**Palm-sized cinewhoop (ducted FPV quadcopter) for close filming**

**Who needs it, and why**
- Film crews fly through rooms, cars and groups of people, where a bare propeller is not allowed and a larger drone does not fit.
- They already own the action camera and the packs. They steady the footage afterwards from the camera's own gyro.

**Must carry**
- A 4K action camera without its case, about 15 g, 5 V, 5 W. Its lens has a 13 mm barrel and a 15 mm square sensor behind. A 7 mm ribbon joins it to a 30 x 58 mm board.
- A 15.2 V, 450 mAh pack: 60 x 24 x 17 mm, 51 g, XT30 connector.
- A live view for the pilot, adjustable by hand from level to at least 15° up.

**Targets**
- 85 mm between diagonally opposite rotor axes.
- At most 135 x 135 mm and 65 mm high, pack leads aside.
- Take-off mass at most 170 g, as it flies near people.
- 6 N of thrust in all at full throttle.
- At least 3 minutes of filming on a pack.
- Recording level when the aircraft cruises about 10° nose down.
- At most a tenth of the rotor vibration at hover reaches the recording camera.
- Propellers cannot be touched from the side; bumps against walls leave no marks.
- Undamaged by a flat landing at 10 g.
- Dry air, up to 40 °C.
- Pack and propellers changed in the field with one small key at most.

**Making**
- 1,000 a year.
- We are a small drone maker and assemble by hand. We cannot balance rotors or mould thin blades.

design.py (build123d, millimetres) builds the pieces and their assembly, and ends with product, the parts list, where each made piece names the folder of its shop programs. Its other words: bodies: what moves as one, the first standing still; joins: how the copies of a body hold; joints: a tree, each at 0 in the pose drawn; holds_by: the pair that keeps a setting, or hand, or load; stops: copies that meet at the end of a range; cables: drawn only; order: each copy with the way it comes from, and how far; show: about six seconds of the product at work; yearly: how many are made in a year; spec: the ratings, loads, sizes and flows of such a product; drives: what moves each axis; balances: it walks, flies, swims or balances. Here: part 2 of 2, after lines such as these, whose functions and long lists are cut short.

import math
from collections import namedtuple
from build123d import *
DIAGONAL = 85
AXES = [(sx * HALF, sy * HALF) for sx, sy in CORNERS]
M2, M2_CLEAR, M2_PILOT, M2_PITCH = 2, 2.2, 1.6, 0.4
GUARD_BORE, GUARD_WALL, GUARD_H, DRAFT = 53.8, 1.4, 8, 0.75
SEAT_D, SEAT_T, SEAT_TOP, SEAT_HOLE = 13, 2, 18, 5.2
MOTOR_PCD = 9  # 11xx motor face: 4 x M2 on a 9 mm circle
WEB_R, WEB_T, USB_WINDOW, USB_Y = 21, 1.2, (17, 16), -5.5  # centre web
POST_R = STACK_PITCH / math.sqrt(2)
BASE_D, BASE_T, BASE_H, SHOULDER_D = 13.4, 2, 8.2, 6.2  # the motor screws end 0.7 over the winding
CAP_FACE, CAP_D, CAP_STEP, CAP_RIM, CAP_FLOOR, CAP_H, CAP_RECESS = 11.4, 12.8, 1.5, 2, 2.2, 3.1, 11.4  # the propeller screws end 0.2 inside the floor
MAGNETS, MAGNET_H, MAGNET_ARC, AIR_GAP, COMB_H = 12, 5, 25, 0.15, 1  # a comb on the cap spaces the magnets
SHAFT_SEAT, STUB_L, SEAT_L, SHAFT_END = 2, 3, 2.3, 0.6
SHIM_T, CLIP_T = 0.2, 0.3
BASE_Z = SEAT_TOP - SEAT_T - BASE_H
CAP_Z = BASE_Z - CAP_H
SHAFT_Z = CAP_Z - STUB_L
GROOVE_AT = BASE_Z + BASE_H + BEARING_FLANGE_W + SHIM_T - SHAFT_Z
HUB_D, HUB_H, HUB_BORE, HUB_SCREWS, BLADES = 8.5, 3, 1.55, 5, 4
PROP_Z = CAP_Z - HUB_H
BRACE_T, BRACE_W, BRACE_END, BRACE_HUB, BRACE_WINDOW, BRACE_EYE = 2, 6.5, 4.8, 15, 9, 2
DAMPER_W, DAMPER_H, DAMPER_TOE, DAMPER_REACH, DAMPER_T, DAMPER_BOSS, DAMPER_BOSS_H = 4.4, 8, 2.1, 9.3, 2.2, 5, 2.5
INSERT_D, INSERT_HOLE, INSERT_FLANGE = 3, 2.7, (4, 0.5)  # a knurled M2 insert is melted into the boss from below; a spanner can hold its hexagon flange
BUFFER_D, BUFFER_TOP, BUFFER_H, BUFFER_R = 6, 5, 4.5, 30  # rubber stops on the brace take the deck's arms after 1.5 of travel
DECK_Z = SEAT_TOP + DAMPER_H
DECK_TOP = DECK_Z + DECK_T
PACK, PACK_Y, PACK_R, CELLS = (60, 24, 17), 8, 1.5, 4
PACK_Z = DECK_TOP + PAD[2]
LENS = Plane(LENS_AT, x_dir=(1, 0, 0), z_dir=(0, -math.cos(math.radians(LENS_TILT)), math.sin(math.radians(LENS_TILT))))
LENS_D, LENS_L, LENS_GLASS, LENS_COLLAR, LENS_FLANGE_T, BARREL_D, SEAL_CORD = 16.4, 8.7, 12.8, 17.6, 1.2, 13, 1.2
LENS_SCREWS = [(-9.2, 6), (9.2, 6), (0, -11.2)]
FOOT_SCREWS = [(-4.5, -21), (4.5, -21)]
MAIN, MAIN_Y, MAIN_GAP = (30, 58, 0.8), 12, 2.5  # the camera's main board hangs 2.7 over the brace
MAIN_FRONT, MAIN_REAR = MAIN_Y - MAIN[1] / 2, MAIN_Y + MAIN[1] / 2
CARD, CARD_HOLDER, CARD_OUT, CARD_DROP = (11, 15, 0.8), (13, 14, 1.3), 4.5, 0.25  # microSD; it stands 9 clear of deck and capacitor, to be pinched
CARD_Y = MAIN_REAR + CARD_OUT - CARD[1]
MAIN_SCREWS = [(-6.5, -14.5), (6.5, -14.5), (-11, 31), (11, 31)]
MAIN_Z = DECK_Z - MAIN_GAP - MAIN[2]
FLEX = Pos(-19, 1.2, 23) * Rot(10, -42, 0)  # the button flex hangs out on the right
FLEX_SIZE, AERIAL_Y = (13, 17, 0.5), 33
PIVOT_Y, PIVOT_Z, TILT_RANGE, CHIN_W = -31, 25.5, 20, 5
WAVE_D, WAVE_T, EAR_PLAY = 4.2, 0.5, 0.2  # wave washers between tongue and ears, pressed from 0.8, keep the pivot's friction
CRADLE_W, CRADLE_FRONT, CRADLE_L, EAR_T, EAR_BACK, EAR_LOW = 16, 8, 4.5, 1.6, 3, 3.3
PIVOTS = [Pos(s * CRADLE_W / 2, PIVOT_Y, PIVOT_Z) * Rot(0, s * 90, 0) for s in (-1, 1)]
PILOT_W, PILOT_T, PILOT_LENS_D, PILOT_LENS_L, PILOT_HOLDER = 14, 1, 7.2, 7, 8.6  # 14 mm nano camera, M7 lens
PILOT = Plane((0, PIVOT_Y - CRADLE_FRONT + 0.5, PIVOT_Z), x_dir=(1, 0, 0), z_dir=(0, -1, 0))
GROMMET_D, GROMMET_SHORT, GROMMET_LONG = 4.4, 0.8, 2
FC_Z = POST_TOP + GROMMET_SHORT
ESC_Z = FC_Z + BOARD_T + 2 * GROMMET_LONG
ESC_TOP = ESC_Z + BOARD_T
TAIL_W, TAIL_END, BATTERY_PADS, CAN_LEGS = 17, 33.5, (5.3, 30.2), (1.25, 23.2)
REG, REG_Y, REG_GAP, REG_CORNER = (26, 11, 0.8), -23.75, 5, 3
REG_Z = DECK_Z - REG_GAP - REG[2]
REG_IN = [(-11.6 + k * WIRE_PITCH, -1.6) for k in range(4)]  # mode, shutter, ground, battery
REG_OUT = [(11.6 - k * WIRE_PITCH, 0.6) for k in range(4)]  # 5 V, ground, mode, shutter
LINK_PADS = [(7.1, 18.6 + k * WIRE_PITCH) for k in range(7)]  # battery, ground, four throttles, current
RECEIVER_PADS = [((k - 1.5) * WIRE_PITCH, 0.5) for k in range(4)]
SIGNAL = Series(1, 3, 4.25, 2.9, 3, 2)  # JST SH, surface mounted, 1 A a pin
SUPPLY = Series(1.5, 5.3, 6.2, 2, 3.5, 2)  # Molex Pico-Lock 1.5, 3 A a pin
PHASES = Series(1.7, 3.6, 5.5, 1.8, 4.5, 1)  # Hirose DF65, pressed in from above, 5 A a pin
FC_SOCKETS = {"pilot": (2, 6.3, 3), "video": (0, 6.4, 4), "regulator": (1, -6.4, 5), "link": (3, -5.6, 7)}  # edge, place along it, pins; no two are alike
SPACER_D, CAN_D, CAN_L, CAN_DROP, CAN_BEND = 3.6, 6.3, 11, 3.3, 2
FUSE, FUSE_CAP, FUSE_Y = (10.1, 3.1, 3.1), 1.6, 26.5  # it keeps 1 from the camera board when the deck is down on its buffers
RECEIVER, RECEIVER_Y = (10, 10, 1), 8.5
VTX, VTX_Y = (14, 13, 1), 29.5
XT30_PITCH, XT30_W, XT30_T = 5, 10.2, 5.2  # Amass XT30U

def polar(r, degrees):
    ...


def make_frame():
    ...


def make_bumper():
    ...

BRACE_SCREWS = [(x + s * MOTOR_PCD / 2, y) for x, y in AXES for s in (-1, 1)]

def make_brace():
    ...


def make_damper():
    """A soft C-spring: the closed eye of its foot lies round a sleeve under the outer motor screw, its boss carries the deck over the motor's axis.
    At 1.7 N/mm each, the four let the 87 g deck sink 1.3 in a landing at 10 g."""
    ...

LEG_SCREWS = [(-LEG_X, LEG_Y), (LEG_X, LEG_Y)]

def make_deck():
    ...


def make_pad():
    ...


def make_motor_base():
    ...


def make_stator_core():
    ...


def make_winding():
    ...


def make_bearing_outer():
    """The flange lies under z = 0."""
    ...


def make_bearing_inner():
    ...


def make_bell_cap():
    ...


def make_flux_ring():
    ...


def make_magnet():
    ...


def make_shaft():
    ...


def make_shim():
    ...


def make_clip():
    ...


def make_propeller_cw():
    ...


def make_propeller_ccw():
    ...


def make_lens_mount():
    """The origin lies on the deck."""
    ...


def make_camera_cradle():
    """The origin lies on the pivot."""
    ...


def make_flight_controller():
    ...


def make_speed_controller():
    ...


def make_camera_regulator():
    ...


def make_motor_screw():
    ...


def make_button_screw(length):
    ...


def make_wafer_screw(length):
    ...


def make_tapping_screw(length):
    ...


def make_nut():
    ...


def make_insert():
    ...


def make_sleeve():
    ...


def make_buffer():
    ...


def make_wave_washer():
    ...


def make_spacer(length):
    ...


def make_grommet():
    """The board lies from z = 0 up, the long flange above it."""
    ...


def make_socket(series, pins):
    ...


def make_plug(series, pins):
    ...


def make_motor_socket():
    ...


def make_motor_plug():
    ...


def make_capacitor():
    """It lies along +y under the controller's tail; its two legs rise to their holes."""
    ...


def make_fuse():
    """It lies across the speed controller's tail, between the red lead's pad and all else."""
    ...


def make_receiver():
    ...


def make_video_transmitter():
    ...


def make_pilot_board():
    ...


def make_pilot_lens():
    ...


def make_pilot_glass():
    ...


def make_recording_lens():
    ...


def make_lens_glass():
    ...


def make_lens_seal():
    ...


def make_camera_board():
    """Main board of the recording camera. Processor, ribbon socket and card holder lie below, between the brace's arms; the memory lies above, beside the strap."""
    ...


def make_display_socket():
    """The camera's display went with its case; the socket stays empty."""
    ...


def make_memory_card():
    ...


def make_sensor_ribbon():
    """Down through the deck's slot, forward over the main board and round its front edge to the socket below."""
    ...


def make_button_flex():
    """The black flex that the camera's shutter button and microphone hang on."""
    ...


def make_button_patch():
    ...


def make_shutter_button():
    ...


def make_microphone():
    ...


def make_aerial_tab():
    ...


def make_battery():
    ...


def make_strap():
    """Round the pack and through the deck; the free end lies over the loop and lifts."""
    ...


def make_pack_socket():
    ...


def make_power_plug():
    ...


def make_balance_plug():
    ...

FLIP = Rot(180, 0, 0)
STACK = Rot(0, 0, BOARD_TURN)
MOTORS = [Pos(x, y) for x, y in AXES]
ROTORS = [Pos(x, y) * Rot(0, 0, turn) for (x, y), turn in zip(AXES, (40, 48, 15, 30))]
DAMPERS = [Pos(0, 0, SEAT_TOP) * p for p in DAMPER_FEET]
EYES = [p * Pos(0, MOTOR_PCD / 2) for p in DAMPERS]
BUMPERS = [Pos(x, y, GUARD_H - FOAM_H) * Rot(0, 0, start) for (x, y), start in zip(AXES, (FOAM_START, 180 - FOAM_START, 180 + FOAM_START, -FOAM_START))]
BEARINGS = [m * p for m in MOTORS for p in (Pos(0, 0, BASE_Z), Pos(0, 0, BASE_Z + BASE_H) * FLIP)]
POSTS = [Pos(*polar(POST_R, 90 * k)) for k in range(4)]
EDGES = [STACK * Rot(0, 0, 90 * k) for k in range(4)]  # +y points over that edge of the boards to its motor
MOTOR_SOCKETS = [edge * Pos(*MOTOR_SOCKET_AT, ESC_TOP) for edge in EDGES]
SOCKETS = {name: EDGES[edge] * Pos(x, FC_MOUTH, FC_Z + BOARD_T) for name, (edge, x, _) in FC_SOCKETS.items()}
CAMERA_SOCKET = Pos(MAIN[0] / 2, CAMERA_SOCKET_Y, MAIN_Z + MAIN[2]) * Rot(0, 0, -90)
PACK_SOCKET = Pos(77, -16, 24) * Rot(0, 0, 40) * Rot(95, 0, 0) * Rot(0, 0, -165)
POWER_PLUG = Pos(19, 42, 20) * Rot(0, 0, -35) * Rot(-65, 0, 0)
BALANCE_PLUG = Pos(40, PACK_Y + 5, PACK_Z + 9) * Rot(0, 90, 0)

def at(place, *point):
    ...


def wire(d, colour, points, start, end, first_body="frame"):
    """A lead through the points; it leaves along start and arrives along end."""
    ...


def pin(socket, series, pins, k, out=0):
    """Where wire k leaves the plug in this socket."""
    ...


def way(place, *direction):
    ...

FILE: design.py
def wiring():
    up, down, aft, ahead, left, right = (0, 0, 1), (0, 0, -1), (0, 1, 0), (0, -1, 0), (1, 0, 0), (-1, 0, 0)
    leads = []
    for edge, socket in zip(EDGES, MOTOR_SOCKETS):  # three phases from each winding, through the slot of the inner strut
        for k in range(3):
            s = k - 1
            points = [at(edge, 1.18 * s, DIAGONAL / 2 - 4.7, 13.8), at(edge, 1.18 * s, 34, 14.8), at(edge, 0.4 + 1.15 * s, 28.7, 16.1), at(edge, 4 + 1.1 * s, 23.3 + 0.9 * s, 16.8), pin(socket, PHASES, 3, k)]
            leads.append(wire(1.15, "black", points, way(edge, 0, -1, 0.3), way(socket, 0, -1, 0)))
    for k, colour in enumerate(("yellow", "black", "red")):  # pilot camera, with a loop for its tilt
        s, socket = 1 - k, SOCKETS["pilot"]
        points = [at(PILOT.location, -4.5 - s, -5.2, -PILOT_T), (-4.5 - s, -34.3, 20), (-4.5 - s, -31.8, 16.8), (-4.3 - s, -31.5, 13),
                  (-2.5 - 0.8 * s, -28.8 + 0.5 * s, 9.8), (2, -25.8, 10.2 + 0.9 * s), (7.6 + 0.3 * s, -24.6 - s, 11.8 + 0.2 * s), (10.3 + s, -21, 12.3), pin(socket, SIGNAL, 3, k)]
        leads.append(wire(0.7, colour, points, aft, way(socket, 0, -1, 0), "pilot camera"))
    for k, colour, (x, y) in zip((4, 3, 2, 0), ("white", "yellow", "black", "red"), REG_IN):  # camera regulator, with a loop for the deck's travel
        socket = SOCKETS["regulator"]
        points = [(x, REG_Y + y, REG_Z), (x - 2.2, REG_Y + y - 0.6 + 0.5 * k, 14.8), pin(socket, SIGNAL, 5, k, 2.8) - Vector(0, 0, 0.3), pin(socket, SIGNAL, 5, k)]
        leads.append(wire(0.7, colour, points, down, way(socket, 0, -1, 0)))
    for k, (colour, (x, y)) in enumerate(zip(("red", "black", "white", "yellow"), REG_OUT)):  # round the main board's corner, inside the buffer
        s = 1.5 - k
        points = [(x, REG_Y + y, REG_Z + REG[2]), (x + 2.6, REG_Y + y + 1.4 + 0.45 * k, 23.6), (17.6 + 0.7 * s, -16.5 - 0.6 * s, 23.4), (21.5 + s, -8.5, 24), pin(CAMERA_SOCKET, SUPPLY, 4, k)]
        leads.append(wire(0.7, colour, points, (0.3, 0.2, 1), right))
    for colour, (x, y) in zip(("red", "black", "white", "yellow"), RECEIVER_PADS):
        leads.append(wire(0.6, colour, [(x, RECEIVER_Y - RECEIVER[1] / 2, GUARD_H - WEB_T - 1), (x, y, FC_Z)], ahead, up))
    for k, colour in enumerate(("red", "black", "yellow", "green")):  # video transmitter, round the deck's right edge
        s, socket = k - 1.5, SOCKETS["video"]
        points = [pin(socket, SIGNAL, 4, k), (-13.5, 23.5 + s, 13.6), (-17.8, 26.3 + 0.8 * s, 20), (-17.6, 26.2 + 0.8 * s, 26.5), (-13, 26 + s, 29.3), (-VTX[0] / 2, 26 + s, DECK_TOP + 1.2)]
        leads.append(wire(0.6, colour, points, way(socket, 0, 1, 0), left))
    for k, (colour, (x, y)) in enumerate(zip(("red", "black", "white", "white", "white", "white", "yellow"), LINK_PADS)):
        socket = SOCKETS["link"]
        start = pin(socket, SIGNAL, 7, 6 - k)
        points = [start, (start.X + 3.5 + 0.1 * k, (start.Y + y) / 2 + 2.5, 14.8), (x, y, ESC_TOP + 0.35)]
        leads.append(wire(0.6, colour, points, way(socket, 0, 1, 0), (-1, 0, -0.25)))
    for s, colour in ((1, "red"), (-1, "black")):  # the aircraft's lead leaves to the left, clear of the memory card
        x = s * XT30_PITCH / 2
        points = [(s * BATTERY_PADS[0], BATTERY_PADS[1], ESC_TOP + 1.15), (10 + 2.5 * s, 35.3 - 1.7 * s, 17.6), at(POWER_PLUG, x, 0, 0)]
        leads.append(wire(2.3, colour, points, (1, 0.55 - 0.15 * s, 0.1), way(POWER_PLUG, 0, 0, 1)))
        sleeve, cup, along = at(PACK_SOCKET, -x * 0.8, 0, -5), at(PACK_SOCKET, -x, 0, 0), way(PACK_SOCKET, 0, 0, 1)
        points = [(PACK[0] / 2, 1 + s, 33 + 1.1 * s), (48, -2.5 + s, 28.2 + s), (65 + 0.6 * s, -5.5 + 1.2 * s, 25 + 0.8 * s), sleeve, cup]
        leads.append(wire(2.3, colour, points, (1, -0.2, -0.25), along))
        leads.append(wire(2.9, colour, [sleeve, cup], along, along))  # a shrink sleeve, which carries no current
    for k in range(5):
        end = at(BALANCE_PLUG, 0, 2.5 * (k - 2), 0)
        leads.append(wire(0.9, "red" if k == 4 else "black", [(PACK[0] / 2, PACK_Y + 7 + k - 2, end.Z + 2), end], left, left))
    leads.append(wire(0.8, "black", [(3, RECEIVER_Y + RECEIVER[1] / 2, 5.6), (3.1, POST_R, 5), (0.3, 27, 4.5), (0, 39, 4.5)], aft, aft))  # receiver aerial
    leads.append(wire(1.2, "black", [(VTX[0] / 2 - 1, VTX_Y + VTX[1] / 2, DECK_TOP + 1.2), (9, 42, 31.5), (14, 47, 39)], aft, (0.5, 0.5, 1)))  # video aerial
    return leads


if __name__ == "__main__":
    base, core, winding, cap, ring, magnet, shaft = make_motor_base(), make_stator_core(), make_winding(), make_bell_cap(), make_flux_ring(), make_magnet(), make_shaft()
    outer, inner, shim, clip, cw, ccw = make_bearing_outer(), make_bearing_inner(), make_shim(), make_clip(), make_propeller_cw(), make_propeller_ccw()
    bumper, damper, sleeve, buffer, grommet, nut, socket, plug = make_bumper(), make_damper(), make_sleeve(), make_buffer(), make_grommet(), make_nut(), make_motor_socket(), make_motor_plug()
    motor_screw, prop_screw, board_screw, lens_screw = make_motor_screw(), make_button_screw(5), make_button_screw(7), make_wafer_screw(5)
    long_screw, leg_screw, short_spacer, long_spacer = make_wafer_screw(12), make_tapping_screw(6), make_spacer(MAIN_GAP), make_spacer(REG_GAP)
    wave_washer, pivot_screw, insert, deck_screw = make_wave_washer(), make_wafer_screw(7), make_insert(), make_wafer_screw(4)
    lens, pilot = LENS.location, PILOT.location
    assembly = Compound(children=[
        Location() * make_frame(),  # Frame-1
        *[p * bumper for p in BUMPERS],  # Bumper
        *[m * Pos(0, 0, BASE_Z) * base for m in MOTORS],  # Motor base
        *[m * Pos(0, 0, BASE_Z) * core for m in MOTORS],  # Stator core
        *[m * Pos(0, 0, BASE_Z) * winding for m in MOTORS],  # Winding
        *[p * outer for p in BEARINGS],  # Bearing outer ring
        *[p * inner for p in BEARINGS],  # Bearing inner ring
        *[r * Pos(0, 0, CAP_Z) * cap for r in ROTORS],  # Bell cap
        *[r * Pos(0, 0, CAP_Z + CAP_RIM) * ring for r in ROTORS],  # Flux ring
        *[r * Pos(0, 0, BASE_Z) * Rot(0, 0, k * 360 / MAGNETS) * magnet for r in ROTORS for k in range(MAGNETS)],  # Magnet
        *[r * Pos(0, 0, SHAFT_Z) * shaft for r in ROTORS],  # Shaft
        *[r * Pos(0, 0, SHAFT_Z + z) * shim for r in ROTORS for z in (STUB_L + SEAT_L, GROOVE_AT - SHIM_T)],  # Shim
        *[r * Pos(0, 0, SHAFT_Z + GROOVE_AT + 0.02) * clip for r in ROTORS],  # Clip
        *[r * Pos(0, 0, PROP_Z) * cw for r in ROTORS[0::2]],  # Propeller CW
        *[r * Pos(0, 0, PROP_Z) * ccw for r in ROTORS[1::2]],  # Propeller CCW
        *[r * Pos(s * HUB_SCREWS / 2, 0, PROP_Z) * FLIP * prop_screw for r in ROTORS for s in (-1, 1)],  # Propeller screw
        Pos(0, 0, SEAT_TOP) * make_brace(),  # Brace-1
        *[edge * Pos(0, BUFFER_R, SEAT_TOP + BRACE_T) * FLIP * buffer for edge in EDGES],  # Buffer
        *[Pos(x, y, SEAT_TOP + BRACE_T) * motor_screw for x, y in BRACE_SCREWS],  # Motor screw
        *[p * Pos(0, 0, BRACE_T) * motor_screw for p in EYES],  # Motor screw
        *[p * damper for p in DAMPERS],  # Damper
        *[p * sleeve for p in EYES],  # Sleeve
        *[Pos(x, y, DECK_Z) * insert for x, y in AXES],  # Insert
        STACK * Pos(0, 0, FC_Z) * make_flight_controller(),  # Flight controller-1
        STACK * Pos(0, 0, ESC_Z) * make_speed_controller(),  # Speed controller-1
        *[p * q * grommet for q in (Pos(0, 0, FC_Z), Pos(0, 0, ESC_TOP) * FLIP) for p in POSTS],  # Grommet
        *[p * Pos(0, 0, ESC_TOP + GROMMET_SHORT) * long_screw for p in POSTS],  # Long screw
        *[p * socket for p in MOTOR_SOCKETS],  # Motor socket
        *[p * plug for p in MOTOR_SOCKETS],  # Motor plug
        SOCKETS["pilot"] * make_socket(SIGNAL, 3),  # Socket 3 pin-1
        SOCKETS["pilot"] * make_plug(SIGNAL, 3),  # Plug 3 pin-1
        SOCKETS["video"] * make_socket(SIGNAL, 4),  # Socket 4 pin-1
        SOCKETS["video"] * make_plug(SIGNAL, 4),  # Plug 4 pin-1
        SOCKETS["regulator"] * make_socket(SIGNAL, 5),  # Socket 5 pin-1
        SOCKETS["regulator"] * make_plug(SIGNAL, 5),  # Plug 5 pin-1
        SOCKETS["link"] * make_socket(SIGNAL, 7),  # Socket 7 pin-1
        SOCKETS["link"] * make_plug(SIGNAL, 7),  # Plug 7 pin-1
        Pos(0, CAN_LEGS[1] + CAN_BEND, ESC_Z - CAN_DROP) * make_capacitor(),  # Capacitor-1
        Pos(0, FUSE_Y, ESC_TOP) * make_fuse(),  # Fuse-1
        POWER_PLUG * make_power_plug(),  # Power plug-1
        Pos(0, RECEIVER_Y, GUARD_H - WEB_T) * FLIP * make_receiver(),  # Receiver-1
        Pos(0, 0, DECK_Z) * make_deck(),  # Deck-1
        *[Pos(x, y, DECK_TOP) * deck_screw for x, y in AXES],  # Deck screw
        Pos(0, PACK_Y, DECK_TOP) * make_pad(),  # Pad-1
        Pos(0, VTX_Y, DECK_TOP) * make_video_transmitter(),  # Video transmitter-1
        Pos(0, 0, DECK_TOP) * make_lens_mount(),  # Lens mount-1
        *[Pos(x, y, DECK_Z) * FLIP * leg_screw for x, y in LEG_SCREWS],  # Leg screw
        Pos(0, REG_Y, REG_Z) * make_camera_regulator(),  # Camera regulator-1
        *[Pos(x, y, DECK_Z - REG_GAP) * long_spacer for x, y in FOOT_SCREWS],  # Long spacer
        *[Pos(x, y, REG_Z) * FLIP * long_screw for x, y in FOOT_SCREWS],  # Long screw
        lens * make_recording_lens(),  # Recording lens-1
        lens * Pos(0, 0, LENS_L - 2) * make_lens_glass(),  # Lens glass-1
        lens * Pos(0, 0, LENS_FLANGE_T + SEAL_CORD) * make_lens_seal(),  # Lens seal-1
        *[lens * Pos(x, y, LENS_FLANGE_T - 0.2) * lens_screw for x, y in LENS_SCREWS],  # Lens screw
        Location() * make_sensor_ribbon(),  # Sensor ribbon-1
        Pos(0, 0, MAIN_Z) * make_camera_board(),  # Camera board-1
        Pos(-11.6, MAIN_FRONT + 1.6, MAIN_Z + MAIN[2]) * make_display_socket(),  # Display socket-1
        CAMERA_SOCKET * make_socket(SUPPLY, 4),  # Camera socket-1
        CAMERA_SOCKET * make_plug(SUPPLY, 4),  # Camera plug-1
        Pos(0, CARD_Y, MAIN_Z - CARD_DROP) * make_memory_card(),  # Memory card-1
        Location() * make_button_flex(),  # Button flex-1
        FLEX * make_button_patch(),  # Button patch-1
        FLEX * Pos(-6.5, -0.5, 0.3) * make_shutter_button(),  # Shutter button-1
        FLEX * Pos(-3.6, 6, 0.3) * make_microphone(),  # Microphone-1
        Pos(-19.3, AERIAL_Y, 22.2) * Rot(0, 18, 0) * make_aerial_tab(),  # Aerial tab-1
        *[Pos(x, y, DECK_Z - MAIN_GAP) * short_spacer for x, y in MAIN_SCREWS],  # Short spacer
        *[Pos(x, y, MAIN_Z) * FLIP * board_screw for x, y in MAIN_SCREWS],  # Board screw
        *[Pos(x, y, DECK_TOP) * nut for x, y in MAIN_SCREWS],  # Nut
        Pos(0, PIVOT_Y, PIVOT_Z) * make_camera_cradle(),  # Camera cradle-1
        *[p * Pos(0, 0, -EAR_T - WAVE_T) * wave_washer for p in PIVOTS],  # Wave washer
        *[p * pivot_screw for p in PIVOTS],  # Pivot screw
        pilot * make_pilot_board(),  # Pilot camera-1
        pilot * make_pilot_lens(),  # Pilot lens-1
        pilot * Pos(0, 0, PILOT_LENS_L - 0.8) * make_pilot_glass(),  # Pilot glass-1
        Pos(0, PACK_Y, PACK_Z) * make_battery(),  # Battery-1
        PACK_SOCKET * make_pack_socket(),  # Pack socket-1
        BALANCE_PLUG * make_balance_plug(),  # Balance plug-1
        Location() * make_strap(),  # Strap-1
    ])


# ---------------------------------------------------------------- product
def copies(name, first, count):
    return [f"{name}-{k}" for k in range(first, first + count)]


def of_motor(parts, k):
    """The copies of these pieces that belong to motor k (0 to 3)."""
    return [copy for name, each in parts.items() for copy in copies(name, k * each + 1, each)]


def bought(name, finish, material, grams, **more):
    return {"bought": name, "finish": finish, "material": material, "grams": grams, **more}


def thread(length, pitch=M2_PITCH):
    return [{"male": True, "d": M2, "pitch": pitch, "from": [0, 0, 0], "to": [0, 0, -length]}]


def tapped(points, z, end):
    return [{"male": False, "d": M2, "pitch": M2_PITCH, "from": [x, y, z], "to": [x, y, end]} for x, y in points]


def put(names, direction=None, travel=15, **more):
    return {"put": [names] if isinstance(names, str) else names, **({"from": [round(v, 3) for v in direction], "travel": travel} if direction else {}), **more}


UP, DOWN = (0, 0, 1), (0, 0, -1)
ROTOR_NAMES = ["rear right rotor", "front right rotor", "front left rotor", "rear left rotor"]
PROPELLERS = ["Propeller CW-1", "Propeller CCW-1", "Propeller CW-2", "Propeller CCW-2"]
ACTION_CAMERA = "action camera 4K 5 V 5 W, stripped of its case"
PILOT_CAMERA = "FPV nano camera 14 x 14, 5 V 0.6 W"
PACK_NAME = "LiHV battery 4S 15.2 V 450 mAh 80C with XT30 and balance leads"
MOTOR = "brushless outrunner motor 1105, 5000 rpm/V, 15.2 V 5.5 A peak, balanced, with 22 AWG leads"
STATOR_PARTS = {"Motor base": 1, "Stator core": 1, "Winding": 1, "Bearing outer ring": 2}
BELL_PARTS = {"Bell cap": 1, "Flux ring": 1, "Shaft": 1, "Magnet": MAGNETS, "Bearing inner ring": 2, "Shim": 2, "Clip": 1}
FC_PINS = {name: pins for name, (_, _, pins) in FC_SOCKETS.items()}


def plug_in(name):
    return put(f"Plug {FC_PINS[name]} pin-1", way(SOCKETS[name], 0, 1, 0), SIGNAL.plug_in + 0.3)


product = {
    "name": "85 mm cinewhoop pusher quadcopter",
    "yearly": 1000,
    "pieces": {
        "Frame": {"folder": "frame", "material": "PA6", "finish": "#26272b plastic"},
        "Bumper": {"folder": "bumper", "material": "foam", "finish": "#4a484c foam"},
        "Brace": {"folder": "brace", "material": "aluminium 7075-T6", "finish": "black anodised"},
        "Deck": {"folder": "deck", "material": "aluminium 7075-T6", "finish": "black anodised"},
        "Damper": {"folder": "damper", "material": "TPU", "finish": "black plastic"},
        "Pad": {"folder": "pad", "material": "rubber", "finish": "black rubber"},
        "Lens mount": {"folder": "lens_mount", "material": "PA12", "finish": "black plastic"},
        "Camera cradle": {"folder": "camera_cradle", "material": "PA12", "finish": "black plastic"},
        "Speed controller": {"folder": "speed_controller", "material": "FR4", "finish": "black plastic"},
        "Flight controller": {"folder": "flight_controller", "material": "FR4", "finish": "black plastic"},
        "Camera regulator": {"folder": "camera_regulator", "material": "FR4", "finish": "#2f9e4f plastic"},
        "Motor base": bought(MOTOR, "black anodised", "aluminium 6061-T6", 0.7, threads=tapped([polar(MOTOR_PCD / 2, 90 * k) for k in range(4)], BASE_H, BASE_H - BASE_T)),
        "Stator core": bought(MOTOR, "steel", "electrical steel M270-35A", 1.5),
        "Winding": bought(MOTOR, "copper", "copper", 0.6),
        "Bell cap": bought(MOTOR, "black anodised", "aluminium 6061-T6", 0.6, threads=tapped([(s * HUB_SCREWS / 2, 0) for s in (-1, 1)], 0, CAP_FLOOR)),
        "Flux ring": bought(MOTOR, "blackened steel", "mild steel S235", 1),
        "Magnet": bought(MOTOR, "nickel", "neodymium", 0.08),
        "Shaft": bought(MOTOR, "stainless steel", "stainless steel 420", 0.25),
        "Bearing outer ring": bought(MOTOR, "steel", "bearing steel 100Cr6", 0.13),
        "Bearing inner ring": bought(MOTOR, "steel", "bearing steel 100Cr6", 0.04),
        "Shim": bought(MOTOR, "brass", "brass C260", 0.005),
        "Clip": bought(MOTOR, "blackened steel", "spring steel", 0.01),
        **{f"Propeller {hand}": bought(f"propeller 2 x 1.5 inch, four blades, {hand}, T-mount, balanced", "clear", "PC", 0.6) for hand in ("CW", "CCW")},
        "Motor screw": {"bought": "ISO4762 M2x6", "finish": "blackened steel"},  # 0.2 N m, with thread lock
        "Sleeve": bought("flanged steel eyelet 2.1 x 2.6 x 2, black", "blackened steel", "cold-heading steel C10C", 0.05),
        "Buffer": {"bought": "FOOT 6x4.5", "finish": "black rubber"},
        "Propeller screw": bought("button head socket screw M2 x 5 with locking patch", "stainless steel", "stainless steel 304", 0.18, threads=thread(5)),
        "Board screw": bought("button head socket screw M2 x 7 with locking patch", "blackened steel", "bolt steel 23MnB4", 0.22, threads=thread(7)),
        "Deck screw": bought("wafer head screw M2 x 4 with locking patch", "nickel", "cold-heading steel C10C", 0.16, threads=thread(4)),
        "Insert": bought("knurled insert M2 x 3 with hexagon flange, black nickel", "blackened steel", "brass C360", 0.13, threads=tapped([(0, 0)], 0, -DAMPER_BOSS_H - INSERT_FLANGE[1])),
        "Lens screw": bought("wafer head thread-forming screw 2 x 5", "nickel", "cold-heading steel C10C", 0.18, threads=thread(5, -M2_PITCH)),
        "Pivot screw": bought("wafer head thread-forming screw 2 x 7, black", "blackened steel", "cold-heading steel C10C", 0.22, threads=thread(7, -M2_PITCH)),
        "Long screw": bought("wafer head thread-forming screw 2 x 12, black", "blackened steel", "cold-heading steel C10C", 0.3, threads=thread(12, -M2_PITCH)),
        "Leg screw": {"bought": "TAPPING 2x6", "finish": "blackened steel"},
        "Wave washer": bought("light wave spring washer 2.2 x 4.2, 0.8 free, 20 N at 0.5", "blackened steel", "spring steel", 0.01, flexible=True),
        "Nut": {"bought": "ISO4032 M2", "finish": "blackened steel"},
        "Short spacer": bought("nylon spacer M2 x 2.5", "black plastic", "PA6", 0.02),
        "Long spacer": bought("nylon spacer M2 x 5", "black plastic", "PA6", 0.04),
        "Grommet": bought("silicone damping grommet M2", "black rubber", "silicone", 0.05),
        **{f"Socket {n} pin": bought(f"JST SH side entry header SM0{n}B-SRSS-TB, {n} pins, 1 A", "#e2cfae plastic", "PA6", round(0.03 * n, 2)) for n in FC_PINS.values()},
        **{f"Plug {n} pin": bought(f"JST SH keyed housing SHR-0{n}V-S, {n} pins, 1 A", "#ece4d2 plastic", "PA6", round(0.01 * n, 2)) for n in FC_PINS.values()},
        "Motor socket": bought("Hirose DF65 header, 3 pins, 1.7 pitch, 5 A", "#e2cfae plastic", "PA6", 0.1),
        "Motor plug": bought("Hirose DF65 keyed housing, 3 pins, 1.7 pitch, 5 A", "#ece4d2 plastic", "PA6", 0.06),
        "Camera socket": bought("Molex Pico-Lock header, 4 pins, 1.5 pitch, 3 A", "black plastic", "PA6", 0.15),
        "Camera plug": bought("Molex Pico-Lock keyed housing, 4 pins, 1.5 pitch, 3 A", "black plastic", "PA6", 0.06),
        "Capacitor": bought("electrolytic capacitor 220 uF 25 V, low ESR", "black plastic", "aluminium", 0.6),
        "Fuse": bought("surface-mount fuse 30 A, 60 V DC, 10.1 x 3.1 x 3.1", "white plastic", "glass", 0.3),
        "Power plug": bought("XT30U-M plug 15 A, 30 A peak", "#f2b418 plastic", "PA6", 0.8),
        "Receiver": bought("2.4 GHz radio receiver module 5 V 0.3 W, on foam tape", "#1c2a48 plastic", "FR4", 0.5),
        "Video transmitter": bought("5.8 GHz video transmitter module 5 V 1.5 W, on foam tape", "steel", "FR4", 1.4),
        "Recording lens": bought(ACTION_CAMERA, "black plastic", "PC", 6.5),
        "Lens glass": bought(ACTION_CAMERA, "#39364a plastic", "glass", 0.6),
        "Lens seal": bought(ACTION_CAMERA, "#e2553f rubber", "silicone", 0.07),  # left from the camera's case; it seals nothing here
        "Sensor ribbon": bought(ACTION_CAMERA, "#c8702a plastic", "PET", 0.05, flexible=True),
        "Camera board": bought(ACTION_CAMERA, "#17301f plastic", "FR4", 6.5),
        "Display socket": bought(ACTION_CAMERA, "#d8d2c0 plastic", "PA6", 0.02),
        "Button flex": bought(ACTION_CAMERA, "black plastic", "PET", 0.2),
        "Button patch": bought(ACTION_CAMERA, "#c8602a plastic", "PET", 0.05),
        "Shutter button": bought(ACTION_CAMERA, "stainless steel", "stainless steel 304", 0.05),
        "Microphone": bought(ACTION_CAMERA, "stainless steel", "stainless steel 304", 0.2),
        "Aerial tab": bought(ACTION_CAMERA, "#a8622a plastic", "PET", 0.03),
        "Memory card": bought("microSD card", "black plastic", "PC", 0.25),
        "Pilot camera": bought(PILOT_CAMERA, "#55524c plastic", "FR4", 0.8),
        "Pilot lens": bought(PILOT_CAMERA, "black plastic", "PC", 0.9),
        "Pilot glass": bought(PILOT_CAMERA, "#8a94a6 plastic", "glass", 0.03),
        "Battery": bought(PACK_NAME, "#b4b6c0 plastic", "lithium polymer", 50),
        "Pack socket": bought(PACK_NAME, "#f2b418 plastic", "PA6", 0.8),
        "Balance plug": bought(PACK_NAME, "white plastic", "PA6", 0.4),
        "Strap": bought("hook-and-loop strap 10 x 130", "#2c2c30 fabric", "fabric", 1.1),
    },
    "bodies": {
        "frame": ["Frame-1"],
        **{name: [*of_motor(BELL_PARTS, k), PROPELLERS[k], *copies("Propeller screw", 2 * k + 1, 2)] for k, name in enumerate(ROTOR_NAMES)},
        "pilot camera": ["Camera cradle-1", "Pilot camera-1", "Pilot lens-1", "Pilot glass-1"],
    },
    "joins": [
        *([name, "Frame-1", "glue"] for name in (*copies("Bumper", 1, 4), "Receiver-1")), *([name, "Brace-1", "glue"] for name in copies("Buffer", 1, 4)),  # self-adhesive backs
        *([f"Insert-{k}", f"Damper-{k}", "press"] for k in range(1, 5)),  # knurled and melted in
        *([f"Sleeve-{k}", f"Damper-{k}", "press"] for k in range(1, 5)),
        ["Pad-1", "Deck-1", "glue"], ["Video transmitter-1", "Deck-1", "glue"], ["Pilot camera-1", "Camera cradle-1", "glue"],
        *([name, "Speed controller-1", "solder"] for name in copies("Motor socket", 1, 4)), *([f"Socket {n} pin-1", "Flight controller-1", "solder"] for n in FC_PINS.values()),
        ["Camera socket-1", "Camera board-1", "solder"],
        *([f"Motor plug-{k}", f"Motor socket-{k}", "press"] for k in range(1, 5)),  # friction latches, pulled by hand
        *([f"Plug {n} pin-1", f"Socket {n} pin-1", "press"] for n in FC_PINS.values()), ["Camera plug-1", "Camera socket-1", "press"],
        ["Capacitor-1", "Speed controller-1", "solder"], ["Fuse-1", "Speed controller-1", "solder"],
        ["Memory card-1", "Camera board-1", "press"],  # held by the holder's contact springs
        ["Strap-1", "Deck-1", "tie"], ["Strap-1", "Battery-1", "tie"],  # drawn tight and closed on itself by hook and loop
    ],
    "joints": [
        *({"name": name, "type": "hinge", "on": "frame", "moves": name, "at": [x, y, BASE_Z + BASE_H / 2], "axis": [0, 0, 1 if k % 2 else -1]} for k, (name, (x, y)) in enumerate(zip(ROTOR_NAMES, AXES))),
        {"name": "camera tilt", "type": "hinge", "on": "frame", "moves": "pilot camera", "at": [0, PIVOT_Y, PIVOT_Z], "axis": [-1, 0, 0], "range": [0, TILT_RANGE], "holds_by": ["Wave washer-1", "Camera cradle-1"]},
    ],
    "stops": [{"joint": "camera tilt", "at": end, "between": ["Camera cradle-1", "Lens mount-1"]} for end in (0, TILT_RANGE)],
    # 1.91 mN m per ampere: 3 A for good, 5.5 A in bursts. A propeller takes 2.1 mN m to hover at 21,000 rpm, and 9 mN m for 1.5 N at 43,000 rpm.
    # The windings are cooled by the propellers' air.
    "drives": [{"joint": name, "by": [f"Winding-{k + 1}", f"Flux ring-{k + 1}"], "rated": 0.0057, "peak": 0.0105, "speed": 288000, "brake": False} for k, name in enumerate(ROTOR_NAMES)],
    "balances": True,
    # Rails
    #   battery, 15.2 V (17.4 full), 14.5 A at full throttle: pack -> XT30 pair -> 18 AWG -> speed controller, through its 30 A fuse and 0.5 milliohm shunt. The XT30 pair is the only switch; it is drawn pulled, as at rest.
    #     The flight controller reads the pack's voltage and scales full throttle to 10 V a motor: 43,000 rpm at 5.2 A. It reads the shunt too, and throttles back above 15 A, which is 5.5 A a motor.
    #     As is usual on such aircraft, the pack has no guard circuit: the flight controller warns at 3.5 V a cell, and the pack is charged outside through its balance lead.
    #   battery, 0.7 A: speed controller -> 2 A fuse -> 7-pin link -> flight controller -> 5-pin lead -> camera regulator.
    #   5 V, 2 A: step-down converter on the flight controller -> receiver, video transmitter, pilot camera.
    #   3.3 V, 0.6 A from 5 V or USB, through a diode each, for processor and inertial sensor; 3.3 V, 0.15 A from the battery for the speed controller's four processors and the shunt's amplifier.
    #   5 V, 2 A: camera regulator -> four wires and a 3 A plug -> the recording camera's main board -> ribbon -> sensor.
    # Loads and inputs
    #   each motor: its own bridge of 35 A transistors, on tracks laid for its 5.5 A -> 5 A plug -> three 22 AWG wires. A phase conducts two thirds of the time: 4.5 A rms at the peak.
    #     No brake or encoder: the idle phase tells the rotor's angle.
    #   throttle: flight controller -> four signal wires of the link; a fifth brings back the current. The speed controller sends its temperature back on the throttle wires, and holds each motor to 44,000 rpm by itself. Arming and the stop on loss of signal come from the receiver's serial line.
    #   pilot camera (3 pins): 5 V, ground, video -> on-screen display chip -> video transmitter (4 pins: 5 V, ground, video, control).
    #   recording camera's mode and shutter: the regulator's two buttons, or the flight controller through two wires of the 5-pin lead.
    "cables": wiring(),
    "order": [
        *({"group": f"damper {k}", "steps": [put(f"Damper-{k}"), put(f"Insert-{k}", DOWN, 8), put(f"Sleeve-{k}", DOWN, 5)]} for k in range(1, 5)),
        {"group": "flight controller", "steps": [put("Flight controller-1"), put([f"Socket {n} pin-1" for n in FC_PINS.values()], UP), put(copies("Grommet", 1, 4), UP)]},
        {"group": "speed controller", "steps": [put("Speed controller-1"), put(copies("Motor socket", 1, 4), UP), put("Capacitor-1", DOWN), put("Fuse-1", UP), put(copies("Grommet", 5, 4), DOWN)]},
        {"group": "pilot camera", "steps": [put("Camera cradle-1"), put(["Pilot camera-1", "Pilot lens-1", "Pilot glass-1"], (0, -1, 0))]},
        {"group": "main board", "steps": [
            put(["Camera board-1", "Display socket-1", "Button flex-1", "Button patch-1", "Shutter button-1", "Microphone-1", "Aerial tab-1"]), put("Camera socket-1", UP)]},
        {"group": "deck", "steps": [
            put("Deck-1"), put("Lens mount-1", UP), put(copies("Leg screw", 1, 2), DOWN), put(["Pad-1", "Video transmitter-1"], UP), put("Strap-1", in_place="threaded"),
            put(["Recording lens-1", "Lens glass-1", "Lens seal-1"], LENS.y_dir, 30), put(copies("Lens screw", 1, 3), LENS.z_dir),  # the lens's ribbon drops through the deck's slot
            put(copies("Short spacer", 1, 4), DOWN), put("@main board", DOWN), put(copies("Board screw", 1, 4), DOWN), put(copies("Nut", 3, 2), UP, 4),
            *(put(f"Nut-{k}", path=[[0, 0, 2.4], [12 * s, 4, 0]]) for k, s in ((1, -1), (2, 1))),
            put("Sensor ribbon-1", in_place="threaded"), put("Memory card-1", (0, 1, 0)),  # the ribbon is folded round the board's edge and pressed on from below
            put(copies("Long spacer", 1, 2), DOWN), put("Camera regulator-1", DOWN), put(copies("Long screw", 5, 2), DOWN), put("Camera plug-1", (1, 0, 0), 5),
            put("Wave washer-1", (-1, 0, 0)), put("Wave washer-2", (1, 0, 0)), put("@pilot camera", (0, -1, 0)), put("Pivot screw-1", (-1, 0, 0)), put("Pivot screw-2", (1, 0, 0))]},
        put("Frame-1"), put("Receiver-1", DOWN), put("@flight controller", UP), put("@speed controller", UP), put(copies("Long screw", 1, 4), UP), plug_in("link"),
        *(put(of_motor(STATOR_PARTS | BELL_PARTS, k), DOWN, 20) for k in range(4)), put(copies("Motor plug", 1, 4), UP, 5),
        put("Brace-1", UP), put(copies("Motor screw", 1, 8), UP), put(copies("Buffer", 1, 4), UP),
        *(put(f"@damper {k}", UP) for k in range(1, 5)), put(copies("Motor screw", 9, 4), UP),
        put("@deck", UP, 20), put(copies("Deck screw", 1, 4), UP),
        plug_in("pilot"), plug_in("regulator"), plug_in("video"),  # the deck's leads are plugged last and pulled first, through the open guards
        put("Power plug-1", (0, 1, 0)),  # it comes soldered to the speed controller's leads
        *(put(f"Bumper-{k + 1}", way(place, 0, 1, 0), 35) for k, place in enumerate(BUMPERS)),
        put(PROPELLERS, DOWN, 8), put(copies("Propeller screw", 1, 8), DOWN, 8),
        put(["Battery-1", "Pack socket-1", "Balance plug-1"], (1, 0, 0), 70),  # the strap is open for this and is closed over the pack
    ],
    "show": [
        {"move": {"camera tilt": 15}, "seconds": 1},
        {"move": {name: 360 for name in ROTOR_NAMES}, "seconds": 1.5},
        {"move": {name: 3600 for name in ROTOR_NAMES}, "seconds": 3, "steady": True},
        {"move": {"camera tilt": 0}, "seconds": 0.7},
    ],
    "spec": {
        "grams": 150,
        "volts": 15.2,
        "loads": [*({"on": name, "newtons": 1.5, "way": UP} for name in PROPELLERS), {"on": "Battery-1", "newtons": 5, "way": DOWN}],  # full thrust; a landing at 10 g
    },
}
